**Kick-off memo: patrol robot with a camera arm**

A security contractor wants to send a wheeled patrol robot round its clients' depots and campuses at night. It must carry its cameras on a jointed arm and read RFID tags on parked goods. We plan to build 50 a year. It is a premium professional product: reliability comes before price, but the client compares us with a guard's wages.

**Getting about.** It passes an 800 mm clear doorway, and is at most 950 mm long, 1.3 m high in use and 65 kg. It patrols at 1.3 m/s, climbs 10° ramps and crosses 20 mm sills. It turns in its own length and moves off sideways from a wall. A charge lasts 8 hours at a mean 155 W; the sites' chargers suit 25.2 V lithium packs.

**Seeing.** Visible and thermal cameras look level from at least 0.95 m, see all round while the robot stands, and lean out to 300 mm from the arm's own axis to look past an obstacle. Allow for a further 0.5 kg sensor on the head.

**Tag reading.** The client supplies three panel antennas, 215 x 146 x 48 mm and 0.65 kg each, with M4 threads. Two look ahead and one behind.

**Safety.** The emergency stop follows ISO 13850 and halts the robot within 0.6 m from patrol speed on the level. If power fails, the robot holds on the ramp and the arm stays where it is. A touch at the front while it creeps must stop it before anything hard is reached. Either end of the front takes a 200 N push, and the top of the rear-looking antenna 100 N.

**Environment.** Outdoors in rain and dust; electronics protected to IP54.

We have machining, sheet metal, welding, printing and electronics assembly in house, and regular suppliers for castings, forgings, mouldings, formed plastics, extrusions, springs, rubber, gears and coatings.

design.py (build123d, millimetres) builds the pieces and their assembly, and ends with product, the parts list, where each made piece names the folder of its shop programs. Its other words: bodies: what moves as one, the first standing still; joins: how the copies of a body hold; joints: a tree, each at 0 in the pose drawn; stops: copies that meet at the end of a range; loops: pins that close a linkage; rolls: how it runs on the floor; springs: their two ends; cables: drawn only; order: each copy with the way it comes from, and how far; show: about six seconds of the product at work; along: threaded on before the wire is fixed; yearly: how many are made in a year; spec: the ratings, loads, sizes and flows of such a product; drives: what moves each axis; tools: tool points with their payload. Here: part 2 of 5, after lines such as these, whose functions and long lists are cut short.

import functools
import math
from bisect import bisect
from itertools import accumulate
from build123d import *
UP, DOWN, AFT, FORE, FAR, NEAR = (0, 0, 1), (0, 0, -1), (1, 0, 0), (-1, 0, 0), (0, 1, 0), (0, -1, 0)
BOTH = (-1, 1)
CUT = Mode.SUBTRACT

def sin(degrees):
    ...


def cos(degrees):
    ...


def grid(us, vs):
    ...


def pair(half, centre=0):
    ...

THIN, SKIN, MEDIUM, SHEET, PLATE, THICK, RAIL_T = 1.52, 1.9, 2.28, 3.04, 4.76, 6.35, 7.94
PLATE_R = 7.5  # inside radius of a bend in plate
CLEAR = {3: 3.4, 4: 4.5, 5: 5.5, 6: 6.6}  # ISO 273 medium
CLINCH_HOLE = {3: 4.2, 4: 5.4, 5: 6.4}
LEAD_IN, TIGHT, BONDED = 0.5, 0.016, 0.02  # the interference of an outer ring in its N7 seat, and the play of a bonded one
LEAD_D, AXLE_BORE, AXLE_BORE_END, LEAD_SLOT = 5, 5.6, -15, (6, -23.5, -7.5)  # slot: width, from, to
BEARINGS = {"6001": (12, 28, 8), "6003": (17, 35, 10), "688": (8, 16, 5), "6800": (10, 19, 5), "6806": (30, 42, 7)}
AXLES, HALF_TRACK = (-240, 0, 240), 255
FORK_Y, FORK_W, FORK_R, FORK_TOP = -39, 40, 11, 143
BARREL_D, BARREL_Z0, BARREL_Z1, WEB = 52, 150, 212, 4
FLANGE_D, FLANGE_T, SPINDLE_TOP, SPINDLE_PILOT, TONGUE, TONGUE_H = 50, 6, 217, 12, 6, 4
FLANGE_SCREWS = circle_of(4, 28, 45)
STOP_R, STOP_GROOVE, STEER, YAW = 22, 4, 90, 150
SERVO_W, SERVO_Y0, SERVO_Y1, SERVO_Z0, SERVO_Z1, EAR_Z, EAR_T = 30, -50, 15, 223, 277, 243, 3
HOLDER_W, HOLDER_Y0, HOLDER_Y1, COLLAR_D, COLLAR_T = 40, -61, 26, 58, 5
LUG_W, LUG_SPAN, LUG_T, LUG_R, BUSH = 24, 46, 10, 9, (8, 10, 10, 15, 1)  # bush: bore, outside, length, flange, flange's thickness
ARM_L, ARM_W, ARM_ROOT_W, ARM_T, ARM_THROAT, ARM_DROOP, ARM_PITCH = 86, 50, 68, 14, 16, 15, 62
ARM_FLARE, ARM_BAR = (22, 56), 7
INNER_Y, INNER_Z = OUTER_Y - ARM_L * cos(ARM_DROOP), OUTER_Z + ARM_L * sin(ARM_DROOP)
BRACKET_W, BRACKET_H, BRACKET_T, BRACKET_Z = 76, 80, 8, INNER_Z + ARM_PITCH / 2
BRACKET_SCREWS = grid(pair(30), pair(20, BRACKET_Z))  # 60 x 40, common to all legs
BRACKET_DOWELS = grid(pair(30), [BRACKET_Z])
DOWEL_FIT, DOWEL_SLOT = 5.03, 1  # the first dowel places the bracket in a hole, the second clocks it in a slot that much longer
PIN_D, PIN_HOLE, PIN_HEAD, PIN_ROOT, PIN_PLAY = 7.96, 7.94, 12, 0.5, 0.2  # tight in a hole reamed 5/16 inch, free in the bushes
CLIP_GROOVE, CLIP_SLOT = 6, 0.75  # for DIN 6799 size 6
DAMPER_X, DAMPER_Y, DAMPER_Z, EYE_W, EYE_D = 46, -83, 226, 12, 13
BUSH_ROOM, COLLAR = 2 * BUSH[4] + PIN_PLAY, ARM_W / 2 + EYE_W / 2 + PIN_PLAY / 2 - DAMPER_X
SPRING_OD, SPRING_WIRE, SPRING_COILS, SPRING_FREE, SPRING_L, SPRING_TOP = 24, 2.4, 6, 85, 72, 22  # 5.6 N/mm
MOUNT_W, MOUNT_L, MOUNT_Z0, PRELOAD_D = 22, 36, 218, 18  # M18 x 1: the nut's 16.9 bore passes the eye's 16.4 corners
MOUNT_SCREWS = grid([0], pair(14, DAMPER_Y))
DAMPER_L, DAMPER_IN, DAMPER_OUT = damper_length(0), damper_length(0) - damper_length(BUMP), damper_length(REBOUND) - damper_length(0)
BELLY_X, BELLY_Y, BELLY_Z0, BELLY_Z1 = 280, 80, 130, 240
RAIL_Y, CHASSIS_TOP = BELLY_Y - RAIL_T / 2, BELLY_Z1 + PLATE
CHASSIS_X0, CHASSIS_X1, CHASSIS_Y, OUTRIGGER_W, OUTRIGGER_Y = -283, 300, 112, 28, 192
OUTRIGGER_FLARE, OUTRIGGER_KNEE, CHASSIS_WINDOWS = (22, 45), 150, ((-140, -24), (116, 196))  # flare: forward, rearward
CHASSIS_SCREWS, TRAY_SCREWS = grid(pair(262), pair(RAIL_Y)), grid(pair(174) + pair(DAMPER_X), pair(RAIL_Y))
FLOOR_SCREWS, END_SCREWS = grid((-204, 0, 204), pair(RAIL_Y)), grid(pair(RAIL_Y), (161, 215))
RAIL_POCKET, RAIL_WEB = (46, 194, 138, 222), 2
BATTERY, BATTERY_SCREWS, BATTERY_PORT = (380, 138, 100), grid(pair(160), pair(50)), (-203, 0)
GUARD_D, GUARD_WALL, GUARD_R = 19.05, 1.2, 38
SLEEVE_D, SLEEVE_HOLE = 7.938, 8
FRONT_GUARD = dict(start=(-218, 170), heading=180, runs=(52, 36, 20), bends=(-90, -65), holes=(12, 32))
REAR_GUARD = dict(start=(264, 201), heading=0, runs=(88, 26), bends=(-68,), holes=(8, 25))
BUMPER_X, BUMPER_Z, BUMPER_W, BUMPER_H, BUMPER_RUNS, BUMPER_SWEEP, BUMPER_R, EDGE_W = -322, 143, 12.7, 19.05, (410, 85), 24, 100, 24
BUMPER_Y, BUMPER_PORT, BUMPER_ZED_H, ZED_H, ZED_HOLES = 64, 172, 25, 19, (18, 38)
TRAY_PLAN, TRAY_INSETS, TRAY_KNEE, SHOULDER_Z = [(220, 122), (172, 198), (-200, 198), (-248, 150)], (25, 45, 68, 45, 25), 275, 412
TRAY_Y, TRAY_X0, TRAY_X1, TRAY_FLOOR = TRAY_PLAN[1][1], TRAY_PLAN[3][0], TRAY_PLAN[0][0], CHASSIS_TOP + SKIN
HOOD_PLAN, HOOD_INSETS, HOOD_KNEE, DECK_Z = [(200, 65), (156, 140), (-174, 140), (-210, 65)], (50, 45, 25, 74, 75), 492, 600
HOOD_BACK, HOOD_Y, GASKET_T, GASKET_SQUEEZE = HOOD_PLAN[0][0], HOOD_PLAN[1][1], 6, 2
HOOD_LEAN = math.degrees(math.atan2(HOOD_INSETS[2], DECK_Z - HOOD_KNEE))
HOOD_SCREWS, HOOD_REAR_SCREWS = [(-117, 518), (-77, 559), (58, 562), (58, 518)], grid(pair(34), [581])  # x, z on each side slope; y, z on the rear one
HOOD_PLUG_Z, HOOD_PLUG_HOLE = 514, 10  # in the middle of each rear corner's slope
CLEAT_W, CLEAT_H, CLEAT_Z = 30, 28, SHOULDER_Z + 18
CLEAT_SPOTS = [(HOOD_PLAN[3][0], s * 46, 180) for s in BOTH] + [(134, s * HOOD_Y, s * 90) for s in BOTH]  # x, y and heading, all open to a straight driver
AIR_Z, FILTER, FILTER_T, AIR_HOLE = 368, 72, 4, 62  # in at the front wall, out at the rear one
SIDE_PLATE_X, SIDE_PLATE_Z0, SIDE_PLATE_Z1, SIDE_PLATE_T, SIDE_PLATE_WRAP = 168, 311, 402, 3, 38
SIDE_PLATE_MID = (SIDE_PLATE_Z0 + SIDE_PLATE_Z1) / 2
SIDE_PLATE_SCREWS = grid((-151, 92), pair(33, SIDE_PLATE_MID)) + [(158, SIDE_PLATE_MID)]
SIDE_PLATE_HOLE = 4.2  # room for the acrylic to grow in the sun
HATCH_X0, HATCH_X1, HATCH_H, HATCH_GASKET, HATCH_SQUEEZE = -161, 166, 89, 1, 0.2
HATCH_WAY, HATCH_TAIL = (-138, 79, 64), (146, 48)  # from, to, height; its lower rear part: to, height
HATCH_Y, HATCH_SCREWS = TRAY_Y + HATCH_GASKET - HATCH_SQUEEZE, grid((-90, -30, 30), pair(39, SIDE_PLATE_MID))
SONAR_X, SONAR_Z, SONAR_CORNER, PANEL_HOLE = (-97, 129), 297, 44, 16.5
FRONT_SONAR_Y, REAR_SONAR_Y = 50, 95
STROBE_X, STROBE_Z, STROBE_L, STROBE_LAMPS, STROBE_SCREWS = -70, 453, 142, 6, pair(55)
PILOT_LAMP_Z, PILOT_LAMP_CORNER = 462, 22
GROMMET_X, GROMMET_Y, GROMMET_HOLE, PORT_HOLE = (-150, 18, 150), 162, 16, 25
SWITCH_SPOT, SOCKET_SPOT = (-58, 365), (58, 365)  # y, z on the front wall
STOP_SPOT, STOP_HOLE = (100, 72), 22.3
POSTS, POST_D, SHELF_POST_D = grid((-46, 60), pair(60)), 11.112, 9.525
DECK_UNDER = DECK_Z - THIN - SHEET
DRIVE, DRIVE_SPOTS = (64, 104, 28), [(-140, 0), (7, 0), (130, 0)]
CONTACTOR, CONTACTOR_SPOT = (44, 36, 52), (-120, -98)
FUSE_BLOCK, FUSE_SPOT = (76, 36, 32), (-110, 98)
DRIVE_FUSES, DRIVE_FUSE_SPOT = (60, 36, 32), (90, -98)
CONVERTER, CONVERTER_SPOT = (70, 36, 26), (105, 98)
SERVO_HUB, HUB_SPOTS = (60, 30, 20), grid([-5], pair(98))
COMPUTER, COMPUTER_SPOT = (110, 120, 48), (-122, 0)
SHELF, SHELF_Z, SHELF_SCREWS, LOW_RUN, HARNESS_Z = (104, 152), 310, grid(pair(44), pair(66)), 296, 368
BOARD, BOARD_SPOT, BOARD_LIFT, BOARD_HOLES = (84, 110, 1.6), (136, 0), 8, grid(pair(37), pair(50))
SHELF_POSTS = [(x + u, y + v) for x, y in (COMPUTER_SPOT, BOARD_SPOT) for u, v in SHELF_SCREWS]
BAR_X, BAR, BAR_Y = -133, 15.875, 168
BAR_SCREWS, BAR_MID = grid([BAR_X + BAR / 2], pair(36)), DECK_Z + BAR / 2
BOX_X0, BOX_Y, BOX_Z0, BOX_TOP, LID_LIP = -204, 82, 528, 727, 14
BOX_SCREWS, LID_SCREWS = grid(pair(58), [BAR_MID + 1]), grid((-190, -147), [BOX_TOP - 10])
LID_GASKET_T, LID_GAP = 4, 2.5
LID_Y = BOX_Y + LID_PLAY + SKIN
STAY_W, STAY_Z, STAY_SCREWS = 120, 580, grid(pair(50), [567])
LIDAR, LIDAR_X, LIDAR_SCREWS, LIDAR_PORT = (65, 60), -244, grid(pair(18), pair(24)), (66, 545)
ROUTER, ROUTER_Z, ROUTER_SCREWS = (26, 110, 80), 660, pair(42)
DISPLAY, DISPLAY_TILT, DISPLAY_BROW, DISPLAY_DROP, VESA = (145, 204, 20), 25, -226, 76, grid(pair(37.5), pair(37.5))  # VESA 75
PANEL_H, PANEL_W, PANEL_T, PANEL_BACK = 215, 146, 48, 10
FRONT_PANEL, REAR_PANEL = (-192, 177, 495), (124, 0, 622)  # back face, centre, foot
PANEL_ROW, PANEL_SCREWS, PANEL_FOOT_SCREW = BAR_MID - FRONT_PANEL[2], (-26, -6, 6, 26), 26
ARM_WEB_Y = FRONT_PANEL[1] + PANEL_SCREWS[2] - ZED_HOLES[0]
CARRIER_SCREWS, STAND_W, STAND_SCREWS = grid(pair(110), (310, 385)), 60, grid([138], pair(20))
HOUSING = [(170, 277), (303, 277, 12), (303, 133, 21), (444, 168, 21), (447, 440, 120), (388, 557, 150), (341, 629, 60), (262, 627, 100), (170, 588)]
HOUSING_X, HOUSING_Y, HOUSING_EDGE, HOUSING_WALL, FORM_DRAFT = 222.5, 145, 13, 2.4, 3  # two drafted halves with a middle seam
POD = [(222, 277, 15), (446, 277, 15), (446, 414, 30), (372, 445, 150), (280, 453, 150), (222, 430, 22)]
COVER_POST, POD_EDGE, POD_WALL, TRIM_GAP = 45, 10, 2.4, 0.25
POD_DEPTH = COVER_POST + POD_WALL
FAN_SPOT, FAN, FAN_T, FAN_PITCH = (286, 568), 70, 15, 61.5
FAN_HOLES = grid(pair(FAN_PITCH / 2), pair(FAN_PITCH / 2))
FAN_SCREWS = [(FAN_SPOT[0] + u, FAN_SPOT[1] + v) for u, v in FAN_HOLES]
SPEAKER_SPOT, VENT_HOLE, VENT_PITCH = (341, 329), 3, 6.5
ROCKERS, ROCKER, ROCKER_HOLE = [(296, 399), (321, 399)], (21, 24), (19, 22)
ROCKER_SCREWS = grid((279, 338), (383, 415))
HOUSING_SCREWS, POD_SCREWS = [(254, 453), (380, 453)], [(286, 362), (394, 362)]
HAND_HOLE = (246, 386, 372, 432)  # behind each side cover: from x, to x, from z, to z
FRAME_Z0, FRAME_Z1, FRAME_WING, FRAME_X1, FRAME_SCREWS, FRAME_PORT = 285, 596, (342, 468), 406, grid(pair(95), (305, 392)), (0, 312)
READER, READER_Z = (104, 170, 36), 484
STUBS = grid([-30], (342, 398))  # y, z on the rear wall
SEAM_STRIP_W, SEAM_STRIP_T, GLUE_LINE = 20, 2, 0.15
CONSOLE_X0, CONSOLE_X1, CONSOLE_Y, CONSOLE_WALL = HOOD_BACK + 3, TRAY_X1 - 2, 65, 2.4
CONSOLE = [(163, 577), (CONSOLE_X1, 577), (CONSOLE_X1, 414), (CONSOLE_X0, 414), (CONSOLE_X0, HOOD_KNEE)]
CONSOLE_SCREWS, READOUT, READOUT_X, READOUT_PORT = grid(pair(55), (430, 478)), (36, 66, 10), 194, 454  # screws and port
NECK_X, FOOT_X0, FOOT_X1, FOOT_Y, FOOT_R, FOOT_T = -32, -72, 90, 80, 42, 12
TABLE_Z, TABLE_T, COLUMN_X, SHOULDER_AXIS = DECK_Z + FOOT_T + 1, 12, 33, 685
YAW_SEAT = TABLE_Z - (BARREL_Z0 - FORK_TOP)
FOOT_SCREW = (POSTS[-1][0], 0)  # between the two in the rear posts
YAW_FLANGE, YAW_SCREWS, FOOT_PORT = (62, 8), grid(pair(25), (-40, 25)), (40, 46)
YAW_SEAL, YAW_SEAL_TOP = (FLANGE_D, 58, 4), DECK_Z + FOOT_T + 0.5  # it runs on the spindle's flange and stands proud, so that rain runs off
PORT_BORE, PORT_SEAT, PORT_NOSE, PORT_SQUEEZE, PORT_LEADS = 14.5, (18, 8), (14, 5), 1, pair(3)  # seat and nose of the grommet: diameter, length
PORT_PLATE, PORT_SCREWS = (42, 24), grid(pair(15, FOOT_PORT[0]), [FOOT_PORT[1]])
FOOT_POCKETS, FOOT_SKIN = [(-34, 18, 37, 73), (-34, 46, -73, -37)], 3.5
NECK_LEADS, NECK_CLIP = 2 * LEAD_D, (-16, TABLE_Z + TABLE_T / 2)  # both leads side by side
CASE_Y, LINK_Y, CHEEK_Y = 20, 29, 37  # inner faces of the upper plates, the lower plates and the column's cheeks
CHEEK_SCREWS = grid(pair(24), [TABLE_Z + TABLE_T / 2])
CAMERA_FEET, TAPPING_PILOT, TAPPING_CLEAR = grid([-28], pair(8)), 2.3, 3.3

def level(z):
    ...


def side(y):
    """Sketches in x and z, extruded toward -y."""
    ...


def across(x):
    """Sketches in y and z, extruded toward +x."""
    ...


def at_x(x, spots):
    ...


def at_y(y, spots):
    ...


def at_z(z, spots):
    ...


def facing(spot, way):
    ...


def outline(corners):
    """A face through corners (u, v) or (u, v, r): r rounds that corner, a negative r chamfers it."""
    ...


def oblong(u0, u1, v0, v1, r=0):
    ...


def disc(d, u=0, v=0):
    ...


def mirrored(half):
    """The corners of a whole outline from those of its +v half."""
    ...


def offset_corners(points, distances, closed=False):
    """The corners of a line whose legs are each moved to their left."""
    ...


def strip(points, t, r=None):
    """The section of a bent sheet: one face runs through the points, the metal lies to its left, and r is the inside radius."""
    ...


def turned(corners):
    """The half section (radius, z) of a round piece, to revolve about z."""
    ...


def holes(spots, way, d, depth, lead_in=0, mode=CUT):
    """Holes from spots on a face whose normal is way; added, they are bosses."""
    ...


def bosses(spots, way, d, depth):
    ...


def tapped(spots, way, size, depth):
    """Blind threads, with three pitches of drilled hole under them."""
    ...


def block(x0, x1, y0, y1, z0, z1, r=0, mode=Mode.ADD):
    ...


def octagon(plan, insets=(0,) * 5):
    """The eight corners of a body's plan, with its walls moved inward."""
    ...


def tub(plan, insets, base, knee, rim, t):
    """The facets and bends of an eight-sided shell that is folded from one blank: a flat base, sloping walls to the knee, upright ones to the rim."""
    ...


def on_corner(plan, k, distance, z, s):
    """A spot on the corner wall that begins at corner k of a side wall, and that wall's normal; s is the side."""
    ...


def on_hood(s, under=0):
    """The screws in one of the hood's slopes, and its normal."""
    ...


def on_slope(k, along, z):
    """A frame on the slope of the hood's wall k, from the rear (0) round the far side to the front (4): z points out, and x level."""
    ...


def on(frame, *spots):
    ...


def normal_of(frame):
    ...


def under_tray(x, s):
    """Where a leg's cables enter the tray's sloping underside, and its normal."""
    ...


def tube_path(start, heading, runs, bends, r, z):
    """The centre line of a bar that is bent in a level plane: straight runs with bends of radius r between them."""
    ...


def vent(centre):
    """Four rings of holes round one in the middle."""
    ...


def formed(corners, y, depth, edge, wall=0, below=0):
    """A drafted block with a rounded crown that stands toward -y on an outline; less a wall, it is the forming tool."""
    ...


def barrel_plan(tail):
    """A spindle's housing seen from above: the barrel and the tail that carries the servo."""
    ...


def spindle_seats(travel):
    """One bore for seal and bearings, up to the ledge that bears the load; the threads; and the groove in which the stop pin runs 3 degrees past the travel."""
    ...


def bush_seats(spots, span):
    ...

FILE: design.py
def make_steering_output():
    with BuildPart() as output:
        bosses([(0, 0, SERVO_Z0 + 14)], UP, 12, SERVO_Z0 + 14 - SPINDLE_TOP + TONGUE_H - 0.3)
        for s in BOTH:
            block(-8, 8, s * TONGUE / 2, s * 8, SPINDLE_TOP - TONGUE_H, SPINDLE_TOP + 0.5, mode=CUT)
    return output.part


# ======== Suspension ========
def make_wishbone():
    """Wide at the bracket, where the wheel's fore-and-aft loads have their longest lever."""
    root, tip = ARM_ROOT_W / 2, ARM_W / 2
    both_sides = lambda half: outline(half + [(-c[0], *c[1:]) for c in reversed(half)])
    with BuildPart() as arm:
        with BuildSketch(Plane.YZ):
            with Locations((ARM_L / 2, 0)):
                SlotCenterToCenter(ARM_L, ARM_T)
        extrude(amount=root, both=True)
        extrude(both_sides([(root, -ARM_T), (root, ARM_FLARE[0], 20), (tip, ARM_FLARE[1], 20), (tip, ARM_L + ARM_T)]), ARM_T, both=True, mode=Mode.INTERSECT)
        for lug, y0, y1 in ((LUG_SPAN, -ARM_T, ARM_THROAT), (LUG_W, ARM_L - ARM_THROAT, ARM_L + ARM_T)):
            block(*pair((lug + BUSH_ROOM) / 2), y0, y1, -ARM_T, ARM_T, 5, CUT)
        extrude(both_sides([(root - ARM_BAR, ARM_THROAT + ARM_BAR, 5), (tip - ARM_BAR - 2, ARM_L - ARM_THROAT - ARM_BAR, 5)]), ARM_T, both=True, mode=CUT)
        for s in BOTH:
            for half, y in ((root, 0), (tip, ARM_L)):
                holes([(s * half, y, 0)], (s, 0, 0), PIN_HOLE, half, PIN_ROOT)
    return arm.part


def make_leg_bracket():
    rail = BELLY_Y - HALF_TRACK
    with BuildPart() as bracket:
        extrude(side(rail + BRACKET_T) * oblong(*pair(BRACKET_W / 2), *pair(BRACKET_H / 2, BRACKET_Z), 8), BRACKET_T)
        for x, z in grid(pair((LUG_SPAN - LUG_T) / 2), (INNER_Z, INNER_Z + ARM_PITCH)):
            extrude(side(INNER_Y + LUG_R) * oblong(*pair(LUG_T / 2, x), *pair(LUG_R, z), 2), INNER_Y + LUG_R - rail - BRACKET_T)
        extrude(side(rail + BRACKET_T) * oblong(-21, 21, *pair(18, BRACKET_Z), 8), BRACKET_T, mode=CUT)
        bush_seats([(INNER_Y, INNER_Z), (INNER_Y, INNER_Z + ARM_PITCH)], LUG_SPAN)
        holes(at_y(rail + BRACKET_T, BRACKET_SCREWS), FAR, CLEAR[6], BRACKET_T)
        holes(at_y(rail, BRACKET_DOWELS[:1]), NEAR, DOWEL_FIT, BRACKET_T, LEAD_IN)
        with BuildSketch(side(rail + BRACKET_T)):
            with Locations(BRACKET_DOWELS[1]):
                SlotCenterToCenter(DOWEL_SLOT, DOWEL_FIT)
        extrude(amount=BRACKET_T, mode=CUT)
        chamfer(bracket.edges(Select.LAST).group_by(Axis.Y)[0], LEAD_IN)
    return bracket.part


def make_damper_mount():
    with BuildPart() as mount:
        block(*pair(MOUNT_W / 2), *pair(MOUNT_L / 2, DAMPER_Y), MOUNT_Z0, BELLY_Z1, 3)
        block(*pair(EYE_W / 2 + PIN_PLAY / 2), *pair(10, DAMPER_Y), MOUNT_Z0, DAMPER_Z + 8, 3.5, CUT)
        for s in BOTH:
            holes([(s * MOUNT_W / 2, DAMPER_Y, DAMPER_Z)], (s, 0, 0), PIN_HOLE, MOUNT_W / 2, PIN_ROOT)
        tapped(at_z(BELLY_Z1, MOUNT_SCREWS), UP, 4, 9)
    return mount.part


def pin_end(root, grip, stock):
    """Corners of a pin's shank from its shoulder at z = root, through the grip (negative: downward) and the clip's groove, to its tip."""
    way = math.copysign(1, grip)
    z0, z1, tip = (root + grip + way * (PIN_PLAY + d) for d in (0, CLIP_SLOT, CLIP_SLOT + 2))
    r = PIN_D / 2 + stock
    return [(r, root, PIN_ROOT), (r, z0), (CLIP_GROOVE / 2, z0), (CLIP_GROOVE / 2, z1), (r, z1), (r, tip, -LEAD_IN - stock), (0, tip)]


def headed_pin(grip, stock):
    """Hardened; stock is what the lathe leaves on the shank for grinding."""
    with BuildPart() as pin:
        revolve(turned([(0, -2.5), (PIN_HEAD / 2, -2.5, -LEAD_IN), (PIN_HEAD / 2, 0), *pin_end(0, grip, stock)]))
    return pin.part


def make_link_pin(stock=0):
    return headed_pin(ARM_W, stock)


def make_root_pin(stock=0):
    return headed_pin(ARM_ROOT_W, stock)


def make_damper_pin(stock=0):
    return headed_pin(MOUNT_W, stock)


def make_long_pin(stock=0):
    """The lower outer pin, whose collar and far end carry the damper's eye."""
    with BuildPart() as pin:
        revolve(turned([*pin_end(COLLAR, -EYE_W, stock)[::-1], (PIN_HEAD / 2, COLLAR, -LEAD_IN), (PIN_HEAD / 2, 0, -LEAD_IN), *pin_end(0, ARM_W, stock)]))
    return pin.part


def damper_eye(z):
    add(facing((0, 0, z), AFT) * Solid.revolve(turned([(0, -EYE_W / 2), (EYE_D / 2, -EYE_W / 2, -1), (EYE_D / 2, EYE_W / 2, -1), (0, EYE_W / 2)]), 360, Axis.Z))
    for s in BOTH:
        holes([(s * EYE_W / 2, 0, z)], (s, 0, 0), BUSH[0], EYE_W / 2, PIN_ROOT)


PISTON = -38  # its top, under the upper eye


def make_damper_body():
    foot = PISTON - 4 - DAMPER_OUT - 5
    with BuildPart() as body:
        revolve(turned([(0, -5), (4, -5), (4, -10), (PRELOAD_D / 2, -10, -1), (PRELOAD_D / 2, -SPRING_TOP - 4), (7, -SPRING_TOP - 5), (7, foot, -1),
                        (2.03, foot), (2.03, foot + 5), (5.03, foot + 5), (5.03, PISTON + DAMPER_IN), (0, PISTON + DAMPER_IN)]))
        damper_eye(0)
    return body.part


def make_damper_rod():
    seat, spigot = -SPRING_TOP - SPRING_L, SPRING_OD / 2 - SPRING_WIRE - 0.3
    with BuildPart() as rod:
        revolve(turned([(0, PISTON), (5, PISTON), (5, PISTON - 4), (2, PISTON - 4), (2, seat + 3), (spigot, seat + 3, -1), (spigot, seat),
                        (SPRING_OD / 2 + 1, seat), (SPRING_OD / 2 + 1, seat - 3, -0.5), (5.5, seat - 3), (4, seat - 7), (4, 5 - DAMPER_L), (0, 5 - DAMPER_L)]))
        damper_eye(-DAMPER_L)
    return rod.part


def make_preload_nut():
    with BuildPart() as nut:
        add(ring(PRELOAD_D, SPRING_OD + 2, 5))
        holes([(0, SPRING_OD / 2 + 1, 2.5)], FAR, 3, 5)
    return nut.part


def make_spring():
    return ring(SPRING_OD - 2 * SPRING_WIRE, SPRING_OD, SPRING_L)


# ======== Chassis ========
def along_rail(spots):
    return [(x + u, z) for x in AXLES for u, z in spots]


def guard_screws(guard, s):
    return [(guard["start"][0] + d * cos(guard["heading"]), s * guard["start"][1]) for d in guard["holes"]]


def feet(size, spot):
    """The two screws that hold a unit down by the flanges at the ends of its longer side."""
    return grid(pair(size[0] / 2 + 5, spot[0]), [spot[1]]) if size[0] > size[1] else grid([spot[0]], pair(size[1] / 2 + 5, spot[1]))


FLOOR_UNITS = [("Wheel drive", DRIVE, spot) for spot in DRIVE_SPOTS] + [("Contactor", CONTACTOR, CONTACTOR_SPOT), ("Fuse block", FUSE_BLOCK, FUSE_SPOT), ("Converter", CONVERTER, CONVERTER_SPOT)]
FLOOR_UNITS += [("Servo hub", SERVO_HUB, spot) for spot in HUB_SPOTS] + [("Drive fuse block", DRIVE_FUSES, DRIVE_FUSE_SPOT)]
UNIT_SCREWS = [foot for _, size, spot in FLOOR_UNITS for foot in feet(size, spot)]
DAMPER_SCREWS = [(x + DAMPER_X, s * (HALF_TRACK + y)) for x in AXLES for s in BOTH for _, y in MOUNT_SCREWS]
BUMPER_SCREWS, EDGE_SCREWS = ([(s * (BUMPER_Y + e * d), BUMPER_Z) for s in BOTH for d in ZED_HOLES] for e in BOTH)


def make_rail():
    """Drawn about its own middle plane, its pockets toward the battery; it is turned end for end on the near side."""
    on_edge = lambda spots: sorted({(x, 0) for x, _ in spots})
    with BuildPart() as rail:
        extrude(side(RAIL_T / 2) * oblong(*pair(BELLY_X), BELLY_Z0, BELLY_Z1), RAIL_T)
        for s in BOTH:
            extrude(side(RAIL_T / 2 - RAIL_WEB) * oblong(s * RAIL_POCKET[0], s * RAIL_POCKET[1], *RAIL_POCKET[2:], 10), RAIL_T, mode=CUT)
        holes(at_y(RAIL_T / 2, along_rail(BRACKET_SCREWS)), FAR, 6, RAIL_T)
        holes(at_y(RAIL_T / 2, along_rail(BRACKET_DOWELS)), FAR, 4.98, RAIL_T)
        tapped(at_z(BELLY_Z1, on_edge(CHASSIS_SCREWS + TRAY_SCREWS)), UP, 4, 13)
        tapped(at_z(BELLY_Z0, on_edge(FLOOR_SCREWS)), DOWN, 4, 11)
        for s in BOTH:
            tapped(at_x(s * BELLY_X, {(0, z) for _, z in END_SCREWS}), (s, 0, 0), 4, 9)
    return rail.part


def make_chassis_plate():
    """Each damper's outrigger widens toward its root, and the plate runs across unbroken from one to its twin."""
    fore, aft = OUTRIGGER_FLARE
    half = [(CHASSIS_X1, REAR_GUARD["start"][1] + 11, 6), (REAR_GUARD["start"][0], REAR_GUARD["start"][1] + 11, 6), (REAR_GUARD["start"][0], OUTRIGGER_Y, 10), (CHASSIS_WINDOWS[1][1], CHASSIS_Y, 20)]
    for x in AXLES[1::-1]:
        x0, x1 = pair(OUTRIGGER_W / 2, x + DAMPER_X)
        half += [(x1 + aft, CHASSIS_Y, 20), (x1, OUTRIGGER_Y, 6), (x0, OUTRIGGER_Y, 6), (x0, OUTRIGGER_KNEE, 20), (x0 - fore, CHASSIS_Y, 20)]
    tab = FRONT_GUARD["start"][1] + 10
    half[-2:] = [(x0, tab, 3), (-262, tab, 8), (CHASSIS_X0, CHASSIS_Y, 20)]
    with BuildPart() as plate:
        extrude(level(BELLY_Z1) * outline(mirrored(half)), PLATE)
        for x0, x1 in CHASSIS_WINDOWS:  # lightening, under the tray
            block(x0, x1, -48, 48, BELLY_Z1, CHASSIS_TOP, 12, CUT)
        holes(at_z(CHASSIS_TOP, CHASSIS_SCREWS + TRAY_SCREWS + DAMPER_SCREWS + SHELF_POSTS), UP, CLEAR[4], PLATE)
        holes(at_z(CHASSIS_TOP, POSTS), UP, CLEAR[5], PLATE)
        holes(at_z(CHASSIS_TOP, UNIT_SCREWS), UP, 4, PLATE)
        holes(at_z(CHASSIS_TOP, [p for g in (FRONT_GUARD, REAR_GUARD) for s in BOTH for p in guard_screws(g, s)]), UP, CLEAR[5], PLATE)
        holes(at_z(CHASSIS_TOP, [BATTERY_PORT]), UP, PORT_HOLE, PLATE)
    return plate.part


def make_end_plate():
    """Both ends of the belly are alike; at the rear, the bumper's holes drain it."""
    with BuildPart() as plate:
        extrude(across(0) * oblong(*pair(BELLY_Y + 2), BELLY_Z0, BELLY_Z1, 3), SHEET)
        holes(at_x(SHEET, END_SCREWS + BUMPER_SCREWS), AFT, CLEAR[4], SHEET)
        holes([(SHEET, 0, BUMPER_PORT)], AFT, GROMMET_HOLE, SHEET)
    return plate.part


def make_battery_tray():
    """The belly's floor: it comes down with the battery on it."""
    with BuildPart() as tray:
        block(*pair(BELLY_X + SHEET), *pair(BELLY_Y + 2), BELLY_Z0 - SKIN, BELLY_Z0, 3)
        holes(at_z(BELLY_Z0, FLOOR_SCREWS + BATTERY_SCREWS), UP, CLEAR[4], SKIN)
    return tray.part


def guard(sizes):
    path = tube_path(sizes["start"], sizes["heading"], sizes["runs"], sizes["bends"], GUARD_R, 0)
    with BuildPart() as tube:
        sweep(Plane(path @ 0, z_dir=path % 0) * (disc(GUARD_D) - disc(GUARD_D - 2 * GUARD_WALL)), path)
        holes(at_z(GUARD_D, guard_screws(sizes, 1)), UP, SLEEVE_HOLE, 2 * GUARD_D)
    return tube.part


def make_guard_sleeve():
    """Welded through a guard, so that its bolt doesn't crush the tube."""
    with BuildPart() as sleeve:
        extrude(disc(SLEEVE_D) - disc(SLEEVE_D - 2 * GUARD_WALL), GUARD_D, dir=UP)
    return sleeve.part


def make_front_guard():
    return guard(FRONT_GUARD)


def make_rear_guard():
    return guard(REAR_GUARD)


def bumper_path(longer=0):
    """The middle of the bumper bar, from its near end."""
    middle, wing = BUMPER_RUNS[0], BUMPER_RUNS[1] + longer
    end = tube_path((BUMPER_X - BUMPER_W / 2, 0), -90, (middle / 2, wing), (BUMPER_SWEEP,), BUMPER_R, BUMPER_Z) @ 1
    return tube_path((end.X, end.Y), 90 + BUMPER_SWEEP, (wing, middle, wing), (-BUMPER_SWEEP,) * 2, BUMPER_R, BUMPER_Z)


def along_bumper(section, longer=0, mode=Mode.ADD):
    """Sweeps a section whose u points forward."""
    path = bumper_path(longer)
    sweep(Plane(path @ 0, x_dir=Vector(UP).cross(path % 0), z_dir=path % 0) * section, path, mode=mode)


def make_bumper_bar():
    with BuildPart() as bar:
        along_bumper(oblong(*pair(BUMPER_W / 2), *pair(BUMPER_H / 2)))
        tapped(at_x(BUMPER_X, EDGE_SCREWS), AFT, 4, 8.5)
    return bar.part


def make_bumper_edge():
    """A rubber contact edge, whose end caps wrap the bar."""
    with BuildPart() as edge:
        along_bumper(outline([(-BUMPER_W / 2, -BUMPER_H / 2), (BUMPER_W / 2 + EDGE_W, -BUMPER_H / 2, 5), (BUMPER_W / 2 + EDGE_W, BUMPER_H / 2, 5), (-BUMPER_W / 2, BUMPER_H / 2)]), 8)
        along_bumper(oblong(-BUMPER_W, BUMPER_W / 2, *pair(BUMPER_H)), 0.3, CUT)
    return edge.part


def zed(reach, t, r, height, root_hole):
    """A Z bracket: its root lies on x = 0 along -y, its web along -x, and its tip at x = -reach along +y."""
    with BuildPart() as bracket:
        extrude(level(-height / 2) * strip([(0, -ZED_HOLES[-1] - 8), (0, t), (t - reach, t), (t - reach, ZED_HOLES[-1] + 8)], t, r), height)
        holes([(0, -d, 0) for d in ZED_HOLES], AFT, root_hole, t)
        holes([(-reach, d, 0) for d in ZED_HOLES], FORE, CLEAR[4], t)
    return bracket.part


def make_bumper_bracket():
    return zed(-BELLY_X - SHEET - BUMPER_X, PLATE, PLATE_R, BUMPER_ZED_H, 4)


# ======== Body ========
SONARS = [((x, s * TRAY_Y, SONAR_Z), (0, s, 0)) for s in BOTH for x in SONAR_X] + [on_corner(TRAY_PLAN, 2, SONAR_CORNER, SONAR_Z, s) for s in BOTH]
SONARS += [((TRAY_X0, s * FRONT_SONAR_Y, SONAR_Z), FORE) for s in BOTH]
PILOT_LAMPS = [on_corner(HOOD_PLAN, 1, PILOT_LAMP_CORNER, PILOT_LAMP_Z, s) for s in BOTH]
HOOD_PLUGS, HOOD_REAR = [on_slope(k, 0, HOOD_PLUG_Z) for k in (1, 7)], [on_slope(0, y, z) for y, z in HOOD_REAR_SCREWS]
CLEATS = [Pos(x, y, 0) * Rot(0, 0, heading) for x, y, heading in CLEAT_SPOTS]  # on the hood's outside, x outward
AIR_IN, AIR_OUT = Location(Plane((TRAY_X0, 0, AIR_Z), x_dir=NEAR, z_dir=FORE)), Location(Plane((TRAY_X1, 0, AIR_Z), x_dir=FAR, z_dir=AFT))
DECK_PORTS = [(BAR_X + 36, 0), (REAR_PANEL[0] - 18, -45)]  # cables to the deck box and the panels


def hatch_way():
    """The opening behind each side plate: the fuses and the plugs of the hood's leads are reached through it."""
    (x0, x1, height), (tail, low) = HATCH_WAY, HATCH_TAIL
    return Pos(0, SIDE_PLATE_MID) * outline(mirrored([(tail, low / 2, 10), (x1, low / 2, 3), (x1 - 8, height / 2, 3), (x0, height / 2, 10)]))


def air_way(frame, t):
    holes(on(frame, (0, 0, 0)), normal_of(frame), AIR_HOLE, t)
    holes(on(frame, *at_z(0, FAN_HOLES)), normal_of(frame), CLEAR[4], t)


def make_hatch():
    """Drawn on the near side, as are its gasket and the side plate; they turn over for the far one."""
    with BuildPart() as hatch:
        extrude(side(-HATCH_Y) * oblong(HATCH_X0, HATCH_X1, *pair(HATCH_H / 2, SIDE_PLATE_MID), 8), MEDIUM)
        holes(at_y(-HATCH_Y - MEDIUM, SIDE_PLATE_SCREWS), NEAR, CLEAR[3], MEDIUM)
        holes(at_y(-HATCH_Y - MEDIUM, HATCH_SCREWS), NEAR, CLEAR[3], MEDIUM, 1.7)  # ISO 10642 heads
    return hatch.part


def make_hatch_gasket():
    with BuildPart() as gasket:
        extrude(side(-TRAY_Y) * (oblong(HATCH_X0, HATCH_X1, *pair(HATCH_H / 2, SIDE_PLATE_MID), 8) - hatch_way()), HATCH_GASKET)
        holes(at_y(-TRAY_Y, SIDE_PLATE_SCREWS + HATCH_SCREWS), FAR, CLEAR[3], HATCH_GASKET)
    return gasket.part


def make_tray():
    with BuildPart() as tray:
        add(tub(TRAY_PLAN, TRAY_INSETS, CHASSIS_TOP, TRAY_KNEE, SHOULDER_Z - MEDIUM, SKIN))
        holes(at_z(TRAY_FLOOR, TRAY_SCREWS + UNIT_SCREWS + SHELF_POSTS), UP, CLEAR[4], SKIN)
        holes(at_z(TRAY_FLOOR, POSTS), UP, CLEAR[5], SKIN)
        holes(at_z(TRAY_FLOOR, [BATTERY_PORT]), UP, PORT_HOLE, SKIN)
        for spot, way in SONARS:
            holes([spot], way, PANEL_HOLE, SKIN)
        for s in BOTH:
            extrude(side(s * TRAY_Y) * hatch_way(), SKIN, both=True, mode=CUT)
            holes(at_y(s * TRAY_Y, SIDE_PLATE_SCREWS + HATCH_SCREWS), (0, s, 0), CLINCH_HOLE[3], SKIN)
            holes([under_tray(x, s)[0] for x in GROMMET_X], under_tray(0, s)[1], GROMMET_HOLE, SKIN)
        holes(at_x(TRAY_X0, [SWITCH_SPOT, SOCKET_SPOT]), FORE, PANEL_HOLE, SKIN)
        holes(at_x(TRAY_X0, CARRIER_SCREWS), FORE, CLINCH_HOLE[4], SKIN)
        holes(at_x(TRAY_X1, FRAME_SCREWS), AFT, CLINCH_HOLE[5], SKIN)
        holes(at_x(TRAY_X1, [FRAME_PORT]), AFT, PORT_HOLE, SKIN)
        air_way(AIR_IN, SKIN)
        air_way(AIR_OUT, SKIN)
    return tray.part


def make_shoulder():
    with BuildPart() as shoulder:
        with BuildSketch(level(SHOULDER_Z - MEDIUM)):
            add(outline([(*c, 3) for c in octagon(TRAY_PLAN)]))
            add(outline([(*c, 8) for c in octagon(HOOD_PLAN, (9, 7, 7, 7, 9))]), mode=CUT)
        extrude(amount=MEDIUM)
    return shoulder.part


def make_hood_cleat():
    """Welded on the shoulder inside the hood's front and side walls, which it locates and holds down."""
    with BuildPart() as cleat:
        top = SHOULDER_Z + CLEAT_H
        extrude(across(-SHEET) * outline([(-CLEAT_W / 2, SHOULDER_Z), (CLEAT_W / 2, SHOULDER_Z), (CLEAT_W / 2, top, -4), (-CLEAT_W / 2, top, -4)]), SHEET)
        holes([(0, 0, CLEAT_Z)], AFT, CLINCH_HOLE[4], SHEET)
    return cleat.part


def make_hood_gasket():
    with BuildPart() as gasket:
        with BuildSketch(level(SHOULDER_Z)):
            add(outline([(*c, 3) for c in octagon(HOOD_PLAN, (-2, -2, -3, -2, -4))]))
            add(outline([(*c, 8) for c in octagon(HOOD_PLAN, (7,) * 5)]), mode=CUT)
            add([at * oblong(-10, -THIN, *pair(CLEAT_W / 2 + 1)) for at in CLEATS], mode=CUT)
        extrude(amount=GASKET_T)
    return gasket.part


def deck_openings(top, t):
    """What passes through both the hood's deck and the plate under it."""
    block(NECK_X - YAW_FLANGE[0] / 2 - 3, NECK_X + 70, *pair(YAW_FLANGE[0] / 2 + 3), top - t, top, 6, CUT)
    holes(at_z(top, POSTS + [FOOT_SCREW]), UP, CLEAR[5], t)
    holes(at_z(top, [STOP_SPOT]), UP, STOP_HOLE, t)
    holes(at_z(top, DECK_PORTS + [FOOT_PORT]), UP, GROMMET_HOLE, t)

def make_hood():
    with BuildPart() as hood:
        add(tub(HOOD_PLAN, HOOD_INSETS, DECK_Z, HOOD_KNEE, SHOULDER_Z + GASKET_T - GASKET_SQUEEZE, THIN))
        deck_openings(DECK_Z, THIN)
        holes(at_z(DECK_Z, BAR_SCREWS + STAND_SCREWS), UP, CLEAR[4], THIN)
        for s in BOTH:
            holes(*on_hood(s), CLEAR[4], THIN)
            holes([(STROBE_X + u, s * HOOD_Y, STROBE_Z) for u in STROBE_SCREWS], (0, s, 0), CLEAR[3], THIN)
            holes([(STROBE_X, s * HOOD_Y, STROBE_Z)], (0, s, 0), 6.5, THIN)
        for spot, way in PILOT_LAMPS:
            holes([spot], way, 6.5, THIN)
        for x, y, heading in CLEAT_SPOTS:
            holes([(x, y, CLEAT_Z)], (cos(heading), sin(heading), 0), CLEAR[4], THIN)
        holes(at_x(HOOD_BACK, CONSOLE_SCREWS), AFT, TAPPING_CLEAR, THIN)
        holes([(HOOD_BACK, 0, READOUT_PORT)], AFT, GROMMET_HOLE, THIN)
        for frames, d in ((HOOD_PLUGS, HOOD_PLUG_HOLE), (HOOD_REAR, CLEAR[4])):
            for frame in frames:
                holes([frame.position], normal_of(frame), d, THIN)
    return hood.part


def make_deck_plate():
    """It doubles the deck, and its wings and tail lie inside the hood's slopes."""
    top, low, tail_low = DECK_Z - THIN, HOOD_KNEE + 14, HOOD_REAR_SCREWS[0][1] - 10
    rear_lean = math.degrees(math.atan2(HOOD_INSETS[0], DECK_Z - HOOD_KNEE))
    inside = lambda z, wall=HOOD_Y, lean=HOOD_LEAN: wall - THIN / cos(lean) - (z - HOOD_KNEE) * sin(lean) / cos(lean)
    flat = inside(top) - 2 * SHEET * sin(45 - HOOD_LEAN / 2) / cos(45 - HOOD_LEAN / 2)
    tail = [(inside(z, HOOD_BACK, rear_lean), z) for z in (tail_low, top)]
    with BuildPart() as plate:
        extrude(level(DECK_UNDER) * outline(mirrored([(140, 44), (140, 59, 2), (116, flat - 4, 5), (72, flat - 4), (72, flat), (-90, flat), (-90, flat - 4), (-100, flat - 4, 5), (-132, 44, 5)])), SHEET)
        extrude(across(-90) * strip([(inside(low), low), (inside(top), top), (-inside(top), top), (-inside(low), low)], SHEET), 162)
        extrude(side(44) * strip([*tail, (130, top)], SHEET), 88)
        for spots, way in (on_hood(s, THIN) for s in BOTH):
            extrude(Plane(spots[0], x_dir=AFT, z_dir=way) * oblong(-10, 40, *pair(10), 5), -SHEET)  # an ear for the foremost screw
        deck_openings(top, SHEET)
        holes(at_z(top, [FOOT_SCREW]), UP, CLINCH_HOLE[5], SHEET)
        holes(at_z(top, BAR_SCREWS + STAND_SCREWS), UP, CLINCH_HOLE[4], SHEET)
        holes([(frame * Pos(0, 0, -THIN)).position for frame in HOOD_REAR], normal_of(HOOD_REAR[0]), CLINCH_HOLE[4], SHEET)
        for s in BOTH:
            holes(*on_hood(s, THIN), CLINCH_HOLE[4], SHEET)
            extrude(Plane(on_slope(4 - 2 * s, 0, 548)) * oblong(*pair(50), *pair(32), 10), -2 * SHEET, mode=CUT)  # lightening
    return plate.part


def pillar(d, length, size):
    with BuildPart() as post:
        bosses([(0, 0, length)], UP, d, length)
        tapped([(0, 0, length)], UP, size, 3 * size)
        tapped([(0, 0, 0)], DOWN, size, 3 * size)
    return post.part


def make_post():
    return pillar(POST_D, DECK_UNDER - TRAY_FLOOR, 5)


def make_shelf_post():
    return pillar(SHELF_POST_D, SHELF_Z - TRAY_FLOOR, 4)


BOARD_SCREWS = [(BOARD_SPOT[0] + u, BOARD_SPOT[1] + v) for u, v in BOARD_HOLES]


def make_shelf():
    """One carries the computer, the other the controller board."""
    with BuildPart() as shelf:
        block(*pair(SHELF[0] / 2), *pair(SHELF[1] / 2), SHELF_Z, SHELF_Z + SHEET, 8)
        block(-28, 28, -46, 46, SHELF_Z, SHELF_Z + SHEET, 10, CUT)
        holes(at_z(SHELF_Z, SHELF_SCREWS), DOWN, CLEAR[4], SHEET)
        holes(at_z(SHELF_Z, feet(COMPUTER, (0, 0))), DOWN, CLINCH_HOLE[4], SHEET)
        holes(at_z(SHELF_Z, BOARD_HOLES), DOWN, 4.2, SHEET)  # self-clinching M3 standoffs
    return shelf.part


def make_controller_board():
    with BuildPart() as board:
        block(*pair(BOARD[0] / 2), *pair(BOARD[1] / 2), 0, BOARD[2])
        holes(at_z(0, BOARD_HOLES), DOWN, 3.2, BOARD[2])
    return board.part


def make_side_plate():
    y, (x1, y1, _) = -HATCH_Y - MEDIUM, on_corner(TRAY_PLAN, 2, SIDE_PLATE_WRAP, 0, -1)[0]
    with BuildPart() as plate:
        extrude(level(SIDE_PLATE_Z0) * strip([(SIDE_PLATE_X, y), (TRAY_PLAN[2][0], y), (x1, y1 + y + TRAY_Y)], SIDE_PLATE_T), SIDE_PLATE_Z1 - SIDE_PLATE_Z0)
        fillet(plate.edges().filter_by(Axis.Y).group_by(Axis.X)[-1], 8)
        holes(at_y(y, SIDE_PLATE_SCREWS), FAR, SIDE_PLATE_HOLE, SIDE_PLATE_T)
    return plate.part


# ======== Deck box and panel mounts ========
ARM_SCREWS = [(s * (ARM_WEB_Y - d), BAR_MID) for s in BOTH for d in ZED_HOLES]
BOX_RIM = BOX_TOP - SKIN
BOX_PORT, DISPLAY_PORT = (0, 640), (0, 600)
DISPLAY_BACK = Pos(DISPLAY_BROW, 0, BOX_TOP) * Rot(0, DISPLAY_TILT - 90, 0) * Pos(-DISPLAY_DROP, 0, 0)
LIDAR_SOCKET = (0, -LIDAR[0] / 2 - 6, 14)
LIDAR_AT = Pos(LIDAR_X, 0, STAY_Z) * Rot(180, 0, 0)  # on its head, so that it sees the ground ahead


def make_cross_bar():
    with BuildPart() as bar:
        block(BAR_X, BAR_X + BAR, *pair(BAR_Y), DECK_Z, DECK_Z + BAR)
        holes(at_z(DECK_Z + BAR, BAR_SCREWS), UP, CLEAR[4], BAR)
        holes(at_x(BAR_X + BAR, BOX_SCREWS), AFT, CLEAR[4], BAR)
        tapped(at_x(BAR_X, ARM_SCREWS), FORE, 4, 11)
    return bar.part


def make_panel_arm():
    return zed(BAR_X - FRONT_PANEL[0], SHEET, SHEET, ZED_H, CLEAR[4])


def make_deck_box():
    """The back and sides; the sides run down along the hood's front slope."""
    with BuildPart() as box:
        extrude(level(BOX_Z0) * strip([(BOX_X0 + SKIN, -BOX_Y), (BAR_X, -BOX_Y), (BAR_X, BOX_Y), (BOX_X0 + SKIN, BOX_Y)], SKIN), BOX_RIM - LID_GAP - BOX_Z0)
        extrude(side(BOX_Y) * outline([(BAR_X, DECK_Z + 1), (BAR_X - 6, DECK_Z + 1), (BOX_X0 + 16, BOX_Z0), (BAR_X, BOX_Z0)]), 2 * BOX_Y, mode=CUT)
        holes(at_x(BAR_X, BOX_SCREWS), AFT, CLINCH_HOLE[4], SKIN)
        holes(at_x(BAR_X, [BOX_PORT]), AFT, GROMMET_HOLE, SKIN)
        for s in BOTH:
            holes(at_y(s * BOX_Y, LID_SCREWS), (0, s, 0), CLINCH_HOLE[3], SKIN)
    return box.part


def make_box_front():
    with BuildPart() as front:
        extrude(across(BOX_X0) * oblong(*pair(BOX_Y), BOX_Z0, BOX_RIM - LID_GAP, 1), SKIN)
        holes(at_x(BOX_X0, grid(ROUTER_SCREWS, [ROUTER_Z])), FORE, CLEAR[4], SKIN)
        holes(at_x(BOX_X0, [DISPLAY_PORT, LIDAR_PORT]), FORE, GROMMET_HOLE, SKIN)
        holes(at_x(BOX_X0, STAY_SCREWS), FORE, CLINCH_HOLE[4], SKIN)
    return front.part


def make_box_lid():
    """The lid runs on forward and down, and carries the display."""
    end, lip = DISPLAY_BACK * Pos(-50, 0, 0), LID_Y
    with BuildPart() as lid:
        extrude(side(BOX_Y - SKIN) * strip([(BAR_X, BOX_TOP), (DISPLAY_BROW, BOX_TOP), (end.position.X, end.position.Z)], SKIN), 2 * (BOX_Y - SKIN))
        extrude(across(BOX_X0) * strip([(lip, BOX_TOP - LID_LIP), (lip, BOX_TOP), (-lip, BOX_TOP), (-lip, BOX_TOP - LID_LIP)], SKIN), BAR_X - BOX_X0)
        block(BOX_X0 + 10, BAR_X, -1, 1, BOX_RIM, BOX_TOP, mode=CUT)
        with Locations(DISPLAY_BACK), Locations(*VESA):
            Hole(CLEAR[4] / 2, SKIN)
        with Locations(DISPLAY_BACK):
            Hole(8, SKIN)
        for s in BOTH:
            holes(at_y(s * lip, LID_SCREWS), (0, s, 0), CLEAR[3], SKIN)
    return lid.part


def make_lid_gasket():
    """Stuck under the whole lid: it closes the lid's seam and the box's rim."""
    with BuildPart() as gasket:
        block(BOX_X0, BAR_X, *pair(BOX_Y - SKIN), BOX_RIM - LID_GASKET_T, BOX_RIM, 2)
    return gasket.part


def make_display_stay():
    """It props the display's lower screws against the box, and the lidar hangs under it."""
    (x, _, z), = on(DISPLAY_BACK, (VESA[0][0] + 8, 0, -SKIN))
    foot = x - (z - STAY_Z) * sin(DISPLAY_TILT) / cos(DISPLAY_TILT)
    with BuildPart() as stay:
        extrude(side(STAY_W / 2) * strip([(x, z), (foot, STAY_Z), (BOX_X0 - SKIN, STAY_Z), (BOX_X0 - SKIN, STAY_SCREWS[0][1] - 8)], SKIN), STAY_W)
        holes(on(DISPLAY_BACK, *at_z(-SKIN, VESA[:2])), normal_of(DISPLAY_BACK), CLEAR[4], SKIN)
        holes(at_x(BOX_X0, STAY_SCREWS), AFT, CLEAR[4], SKIN)
        holes([(LIDAR_X + u, v, STAY_Z) for u, v in LIDAR_SCREWS], DOWN, CLEAR[3], SKIN)
    return stay.part


PANEL_FEET = [(FRONT_PANEL[0] - PANEL_BACK / 2, s * (FRONT_PANEL[1] + PANEL_FOOT_SCREW)) for s in BOTH]


def make_panel_carrier():
    """A plate on the front wall with two wings, whose shelves carry the front panels."""
    top, x, y0, y1 = FRONT_PANEL[2], TRAY_X0 - SHEET, FRONT_PANEL[1] - 10, FRONT_PANEL[1] + PANEL_W / 2
    half = [(66, 311, 4), (84, 296, 4), (150, 296, 10), (y1, top - 24, 10), (y1, top - 2 * SHEET), (y0, top - 2 * SHEET), (y0, top - 24, 10), (85, 400, 20), (70, 328, 15)]
    with BuildPart() as carrier:
        extrude(across(x) * outline(half + [(-c[0], *c[1:]) for c in reversed(half)]), SHEET)
        for y in (y1, -y0):
            extrude(side(y) * strip([(FRONT_PANEL[0] + 2, top), (x, top), (x, top - 3 * SHEET)], SHEET), y1 - y0)
        holes(at_x(x, CARRIER_SCREWS), FORE, CLEAR[4], SHEET)
        holes(at_z(top, PANEL_FEET), UP, CLEAR[4], SHEET)
    return carrier.part


STAND_TOP_SCREWS = grid(PANEL_SCREWS[1:3], [REAR_PANEL[2] + PANEL_ROW])


def make_panel_stand():
    x = REAR_PANEL[0] - PLATE
    with BuildPart() as stand:
        extrude(side(STAND_W / 2) * strip([(x, STAND_TOP_SCREWS[0][1] + 12), (x, DECK_Z), (STAND_SCREWS[0][0] + 8, DECK_Z)], PLATE, PLATE_R), STAND_W)
        holes(at_x(x, STAND_TOP_SCREWS), FORE, CLEAR[4], PLATE)
        holes(at_z(DECK_Z, STAND_SCREWS), DOWN, CLEAR[4], PLATE)
    return stand.part


# ======== Payload ========
WING_Y, POD_Y = HOUSING_Y - HOUSING_WALL, HOUSING_Y + POD_DEPTH
READER_SCREWS = grid(pair(READER[1] / 2 + 5), [READER_Z])
REAR_WALL = Vector(HOUSING[4][1] - HOUSING[3][1], 0, HOUSING[3][0] - HOUSING[4][0]).normalized()


def on_rear_wall(y, z):
    """A spot on the housing's drafted rear wall, and its normal there."""
    way = REAR_WALL * cos(FORM_DRAFT) + Vector(0, math.copysign(sin(FORM_DRAFT), y), 0)
    return Vector(HOUSING[3][0] + (y * way.Y + (z - HOUSING[3][1]) * way.Z) / -way.X, y, z), way


STUB_SPOTS, REAR_SONARS = [on_rear_wall(y, z) for y, z in STUBS], [on_rear_wall(s * REAR_SONAR_Y, SONAR_Z) for s in BOTH]


def make_payload_frame():
    """The housing's front wall, with a forked wing inside each side: the forks are open to the rear, so the sliding housing shears no lead."""
    x, flat = TRAY_X1, WING_Y - 2 * SKIN
    with BuildPart() as frame:
        extrude(across(x) * outline([(-flat, FRAME_Z0, 14), (flat, FRAME_Z0, 14), (flat, FRAME_Z1 + 10, 20), (-flat, FRAME_Z1 + 10, 20)]), SKIN)
        extrude(level(FRAME_WING[0]) * strip([(FRAME_X1, WING_Y), (x, WING_Y), (x, -WING_Y), (FRAME_X1, -WING_Y)], SKIN), FRAME_WING[1] - FRAME_WING[0])
        chamfer(frame.edges().filter_by(Axis.Y).group_by(Axis.X)[-1].group_by(Axis.Z)[-1], 12)
        holes(at_x(x, FRAME_SCREWS), FORE, CLEAR[5], SKIN)
        holes(at_x(x, READER_SCREWS), FORE, CLINCH_HOLE[4], SKIN)
        holes(at_x(x, [FRAME_PORT]), FORE, PORT_HOLE, SKIN)
        extrude(across(x) * oblong(*pair(FILTER / 2 + 16), *pair(FILTER / 2 + 3, AIR_Z), 4), SKIN, mode=CUT)
        for s in BOTH:
            holes(at_y(s * WING_Y, HOUSING_SCREWS + POD_SCREWS), (0, s, 0), CLINCH_HOLE[4], SKIN)
        extrude(side(HOUSING_Y) * oblong(HAND_HOLE[0] - 2, FRAME_X1 + 20, HAND_HOLE[2] - 2, HAND_HOLE[3] + 2, 14), 2 * HOUSING_Y, mode=CUT)
    return frame.part


def housing_form(wall=0, below=0):
    return formed(HOUSING, -GLUE_LINE / 2, HOUSING_Y - GLUE_LINE / 2, HOUSING_EDGE, wall, below)


def pod_form(wall=0, below=0):
    return formed(POD, -HOUSING_Y - TRIM_GAP, POD_DEPTH - TRIM_GAP, POD_EDGE, wall, below)


def housing_half():
    with BuildPart() as half:
        add(housing_form())
        add(housing_form(HOUSING_WALL, 5), mode=CUT)
        split(bisect_by=across(HOUSING_X), keep=Keep.TOP)
        extrude(side(HOUSING_WALL + 1 - HOUSING_Y) * oblong(*HAND_HOLE, 12), HOUSING_WALL + 1, mode=CUT)
        holes(at_y(-HOUSING_Y, vent(FAN_SPOT)), NEAR, VENT_HOLE, HOUSING_WALL + 1)
        holes(at_y(-HOUSING_Y, FAN_SCREWS + HOUSING_SCREWS + POD_SCREWS), NEAR, CLEAR[4], HOUSING_WALL + 1)
        spot, way = REAR_SONARS[0]
        holes([spot + way], way, PANEL_HOLE, HOUSING_WALL + 2)
    return half.part


def make_housing_near():
    with BuildPart() as half:
        add(housing_half())
        for spot, way in STUB_SPOTS:
            holes([spot + way], way, 6.5, HOUSING_WALL + 2)  # antenna bulkhead
    return half.part


def make_housing_far():
    with BuildPart() as half:
        add(mirror(housing_half(), Plane.XZ, mode=Mode.PRIVATE))
    return half.part


def make_seam_strip():
    """Cemented inside both halves of the housing, along the seam over its roof and back; the floor's seam is left open as a drain."""
    def inside(inset):
        moved = offset_corners(HOUSING, [inset] * len(HOUSING), closed=True)
        return outline([(*p, c[2] - inset) if k in range(2, 8) else p for k, (p, c) in enumerate(zip(moved, HOUSING))])

    inset = HOUSING_WALL + SEAM_STRIP_W / 2 * sin(FORM_DRAFT) / cos(FORM_DRAFT)
    with BuildPart() as strap:
        extrude(side(SEAM_STRIP_W / 2) * (inside(inset) - inside(inset + SEAM_STRIP_T)), SEAM_STRIP_W)
        heel, knee, *_, crown, eave = (Vector(x, 0, z) for x, z, *_ in HOUSING[3:])
        split(bisect_by=Plane(crown, z_dir=crown - eave).offset(-30), keep=Keep.TOP)
        split(bisect_by=Plane(heel, z_dir=knee - heel).offset(24), keep=Keep.TOP)
    return strap.part


def pod():
    with BuildPart() as cover:
        add(pod_form())
        add(pod_form(POD_WALL, 5), mode=CUT)
        holes(at_y(-POD_Y, vent(SPEAKER_SPOT)), NEAR, VENT_HOLE, POD_WALL + 1)
        holes(at_y(-POD_Y, POD_SCREWS), NEAR, CLEAR[4], POD_WALL + 1)
    return cover.part


ROCKER_WINDOW = (ROCKERS[0][0] - ROCKER[0] / 2 - 1, ROCKERS[1][0] + ROCKER[0] / 2 + 1, *pair(ROCKER[1] / 2 + 1, ROCKERS[0][1]))


def make_side_cover_near():
    with BuildPart() as cover:
        add(pod())
        extrude(side(POD_WALL + 1 - POD_Y) * oblong(*ROCKER_WINDOW, 2), POD_WALL + 1, mode=CUT)
        holes(at_y(-POD_Y, ROCKER_SCREWS), NEAR, CLEAR[3], POD_WALL + 1)
    return cover.part


def make_side_cover_far():
    with BuildPart() as cover:
        add(mirror(pod(), Plane.XZ, mode=Mode.PRIVATE))
    return cover.part


def make_switch_plate():
    (x0, z0), (x1, z1) = ROCKER_SCREWS[0], ROCKER_SCREWS[-1]
    with BuildPart() as plate:
        with BuildSketch(side(POD_WALL + SKIN - POD_Y)):
            add(oblong(x0 - 6, x1 + 6, z0 - 6, z1 + 6, 4))
            with Locations(*ROCKERS):
                Rectangle(ROCKER_HOLE[0] + 0.2, ROCKER_HOLE[1] + 0.2, mode=CUT)
        extrude(amount=SKIN)
        holes(at_y(POD_WALL - POD_Y, ROCKER_SCREWS), NEAR, CLINCH_HOLE[3], SKIN)
    return plate.part


def make_console():
    """It fills the gap between hood and housing. It is screwed to the hood and lifts with it; its back is open, and drains."""
    top, wall = CONSOLE[0][1], CONSOLE_WALL
    with BuildPart() as console:
        extrude(side(CONSOLE_Y) * outline(CONSOLE), 2 * CONSOLE_Y)
        fillet([e for e in console.edges().group_by(Axis.Z)[-1] if e.center().X < CONSOLE_X1 - 1], 1.5)
        nose, *room = offset_corners(CONSOLE, [-wall, 1, -wall, -wall, -wall], closed=True)
        extrude(side(CONSOLE_Y - wall) * outline([(*nose, 2), *room]), 2 * (CONSOLE_Y - wall), mode=CUT)
        for y, z in CONSOLE_SCREWS:
            block(CONSOLE_X0 + 1, CONSOLE_X1, y - math.copysign(5, y), math.copysign(CONSOLE_Y - 1, y), z - 6, z + 6)
        bosses(at_x(HOOD_BACK, CONSOLE_SCREWS), FORE, 10, CONSOLE_X0 - HOOD_BACK)
        holes(at_x(HOOD_BACK, CONSOLE_SCREWS), FORE, TAPPING_PILOT, 14)
        holes([(CONSOLE_X0, 0, READOUT_PORT)], FORE, GROMMET_HOLE, wall)
        block(*pair(READOUT[0] / 2 - 1.8, READOUT_X), *pair(READOUT[1] / 2 - 1.8), top - wall, top, mode=CUT)
    return console.part


# ======== Neck ========
YAW_FRAME = Pos(NECK_X, 0, TABLE_Z + FORK_TOP) * Rot(0, 0, -90) * Rot(180, 0, 0)  # a steering unit on its head, its tail to the rear
YAW_FOOT_SCREWS = [tuple((YAW_FRAME * Pos(*spot)).position)[:2] for spot in YAW_SCREWS]


def make_yaw_housing():
    width, t = YAW_FLANGE
    with BuildPart() as housing:
        extrude(level(BARREL_Z0) * barrel_plan(HOLDER_Y0), BARREL_Z1 - BARREL_Z0)
        block(*pair(width / 2), HOLDER_Y0, width / 2, BARREL_Z0, BARREL_Z0 + t, 6)
        spindle_seats(YAW)
        holes(at_z(BARREL_Z0, YAW_SCREWS), DOWN, 4, t)
    return housing.part


def make_neck_foot():
    top, half = DECK_Z + FOOT_T, YAW_FLANGE[0] / 2 + 0.1
    with BuildPart() as foot:
        block(FOOT_X0, FOOT_X1, *pair(FOOT_Y), DECK_Z, top, FOOT_R)
        chamfer(foot.edges().group_by(Axis.Z)[-1], 1)
        block(NECK_X - half, NECK_X - HOLDER_Y0 + 0.1, -half, half, DECK_Z, YAW_SEAT, 5, CUT)
        for pocket in FOOT_POCKETS:
            block(*pocket, DECK_Z, top - FOOT_SKIN, 10, CUT)
        holes([(NECK_X, 0, top)], UP, FLANGE_D + 2, FOOT_T)
        holes([(NECK_X, 0, top)], UP, YAW_SEAL[1], top - YAW_SEAL_TOP + YAW_SEAL[2], LEAD_IN)
        holes(at_z(top, [FOOT_PORT]), UP, *PORT_SEAT, LEAD_IN)
        holes(at_z(DECK_Z, [FOOT_PORT]), DOWN, PORT_BORE, FOOT_T, 1)
        tapped(at_z(top, PORT_SCREWS), UP, 3, 7)
        holes(at_z(top, YAW_FOOT_SCREWS), UP, CLEAR[4], FOOT_T, 2.25)  # ISO 10642 heads
        holes(at_z(top, POSTS + [FOOT_SCREW]), UP, CLEAR[5], FOOT_T, 2.85)
    return foot.part


def make_port_plate():
    """Screwed down onto the foot, it squeezes the grommet, which then seals and grips both leads."""
    with BuildPart() as plate:
        with BuildSketch(level(DECK_Z + FOOT_T)):
            with Locations(FOOT_PORT):
                SlotOverall(*PORT_PLATE)
                Circle(PORT_NOSE[0] / 2 + 0.1, mode=CUT)
        extrude(amount=SHEET)
        holes(at_z(DECK_Z + FOOT_T, PORT_SCREWS), DOWN, CLEAR[3], SHEET)
    return plate.part


def make_port_grommet():
    """Its nose stands above the plate, so that no water stands round the leads; its tail lines the hole in the deck."""
    r, depth, (nose, height) = PORT_SEAT[0] / 2 + 0.1, PORT_SEAT[1], PORT_NOSE
    tail = DECK_Z + FOOT_T - DECK_UNDER + 3
    with BuildPart() as grommet:
        revolve(turned([(0, -tail), (nose / 2, -tail, -LEAD_IN), (nose / 2, -depth), (r, -depth, -LEAD_IN), (r, PORT_SQUEEZE), (nose / 2, PORT_SQUEEZE), (nose / 2, height, 1), (0, height)]))
        holes(at_z(height, grid(PORT_LEADS, [0])), UP, LEAD_D, height + tail)
    return grommet.part


def make_turntable():
    top = TABLE_Z + TABLE_T
    with BuildPart() as table:
        block(*pair(COLUMN_X), *pair(CHEEK_Y), TABLE_Z, top, 2)
        holes([(0, 0, TABLE_Z)], DOWN, SPINDLE_PILOT + 0.02, TABLE_T, LEAD_IN)
        holes(at_z(top, FLANGE_SCREWS), UP, CLEAR[4], TABLE_T)
        holes(at_z(top, FLANGE_SCREWS), UP, 8, 5)
        for s in BOTH:
            tapped(at_y(s * CHEEK_Y, CHEEK_SCREWS), (0, s, 0), 5, 12)
        tapped(at_x(COLUMN_X, [NECK_CLIP]), AFT, 3, 6)
    return table.part


def horn_seat(servo, z, t):
    """A joint in a side plate: its bore takes the horn's pilot on one side of the neck, the idler bearing on the other."""
    holes([(0, t / 2, z)], FAR, BEARINGS[servo["bearing"]][1] + BONDED, t, 0.3)
    holes(at_y(t / 2, [(u, z + v) for u, v in servo["bolts"]]), FAR, CLEAR[servo["size"]], t)


def case_seat(servo, z, way, t):
    """Where a side plate lies on a servo's case: room for the horn, and the screws along its tail."""
    holes([(0, t / 2, z)], FAR, servo["horn"] + 1, t)
    holes(at_y(t / 2, [(u, z + way * v) for u, v in servo["screws"]]), FAR, CLEAR[servo["size"]], t)
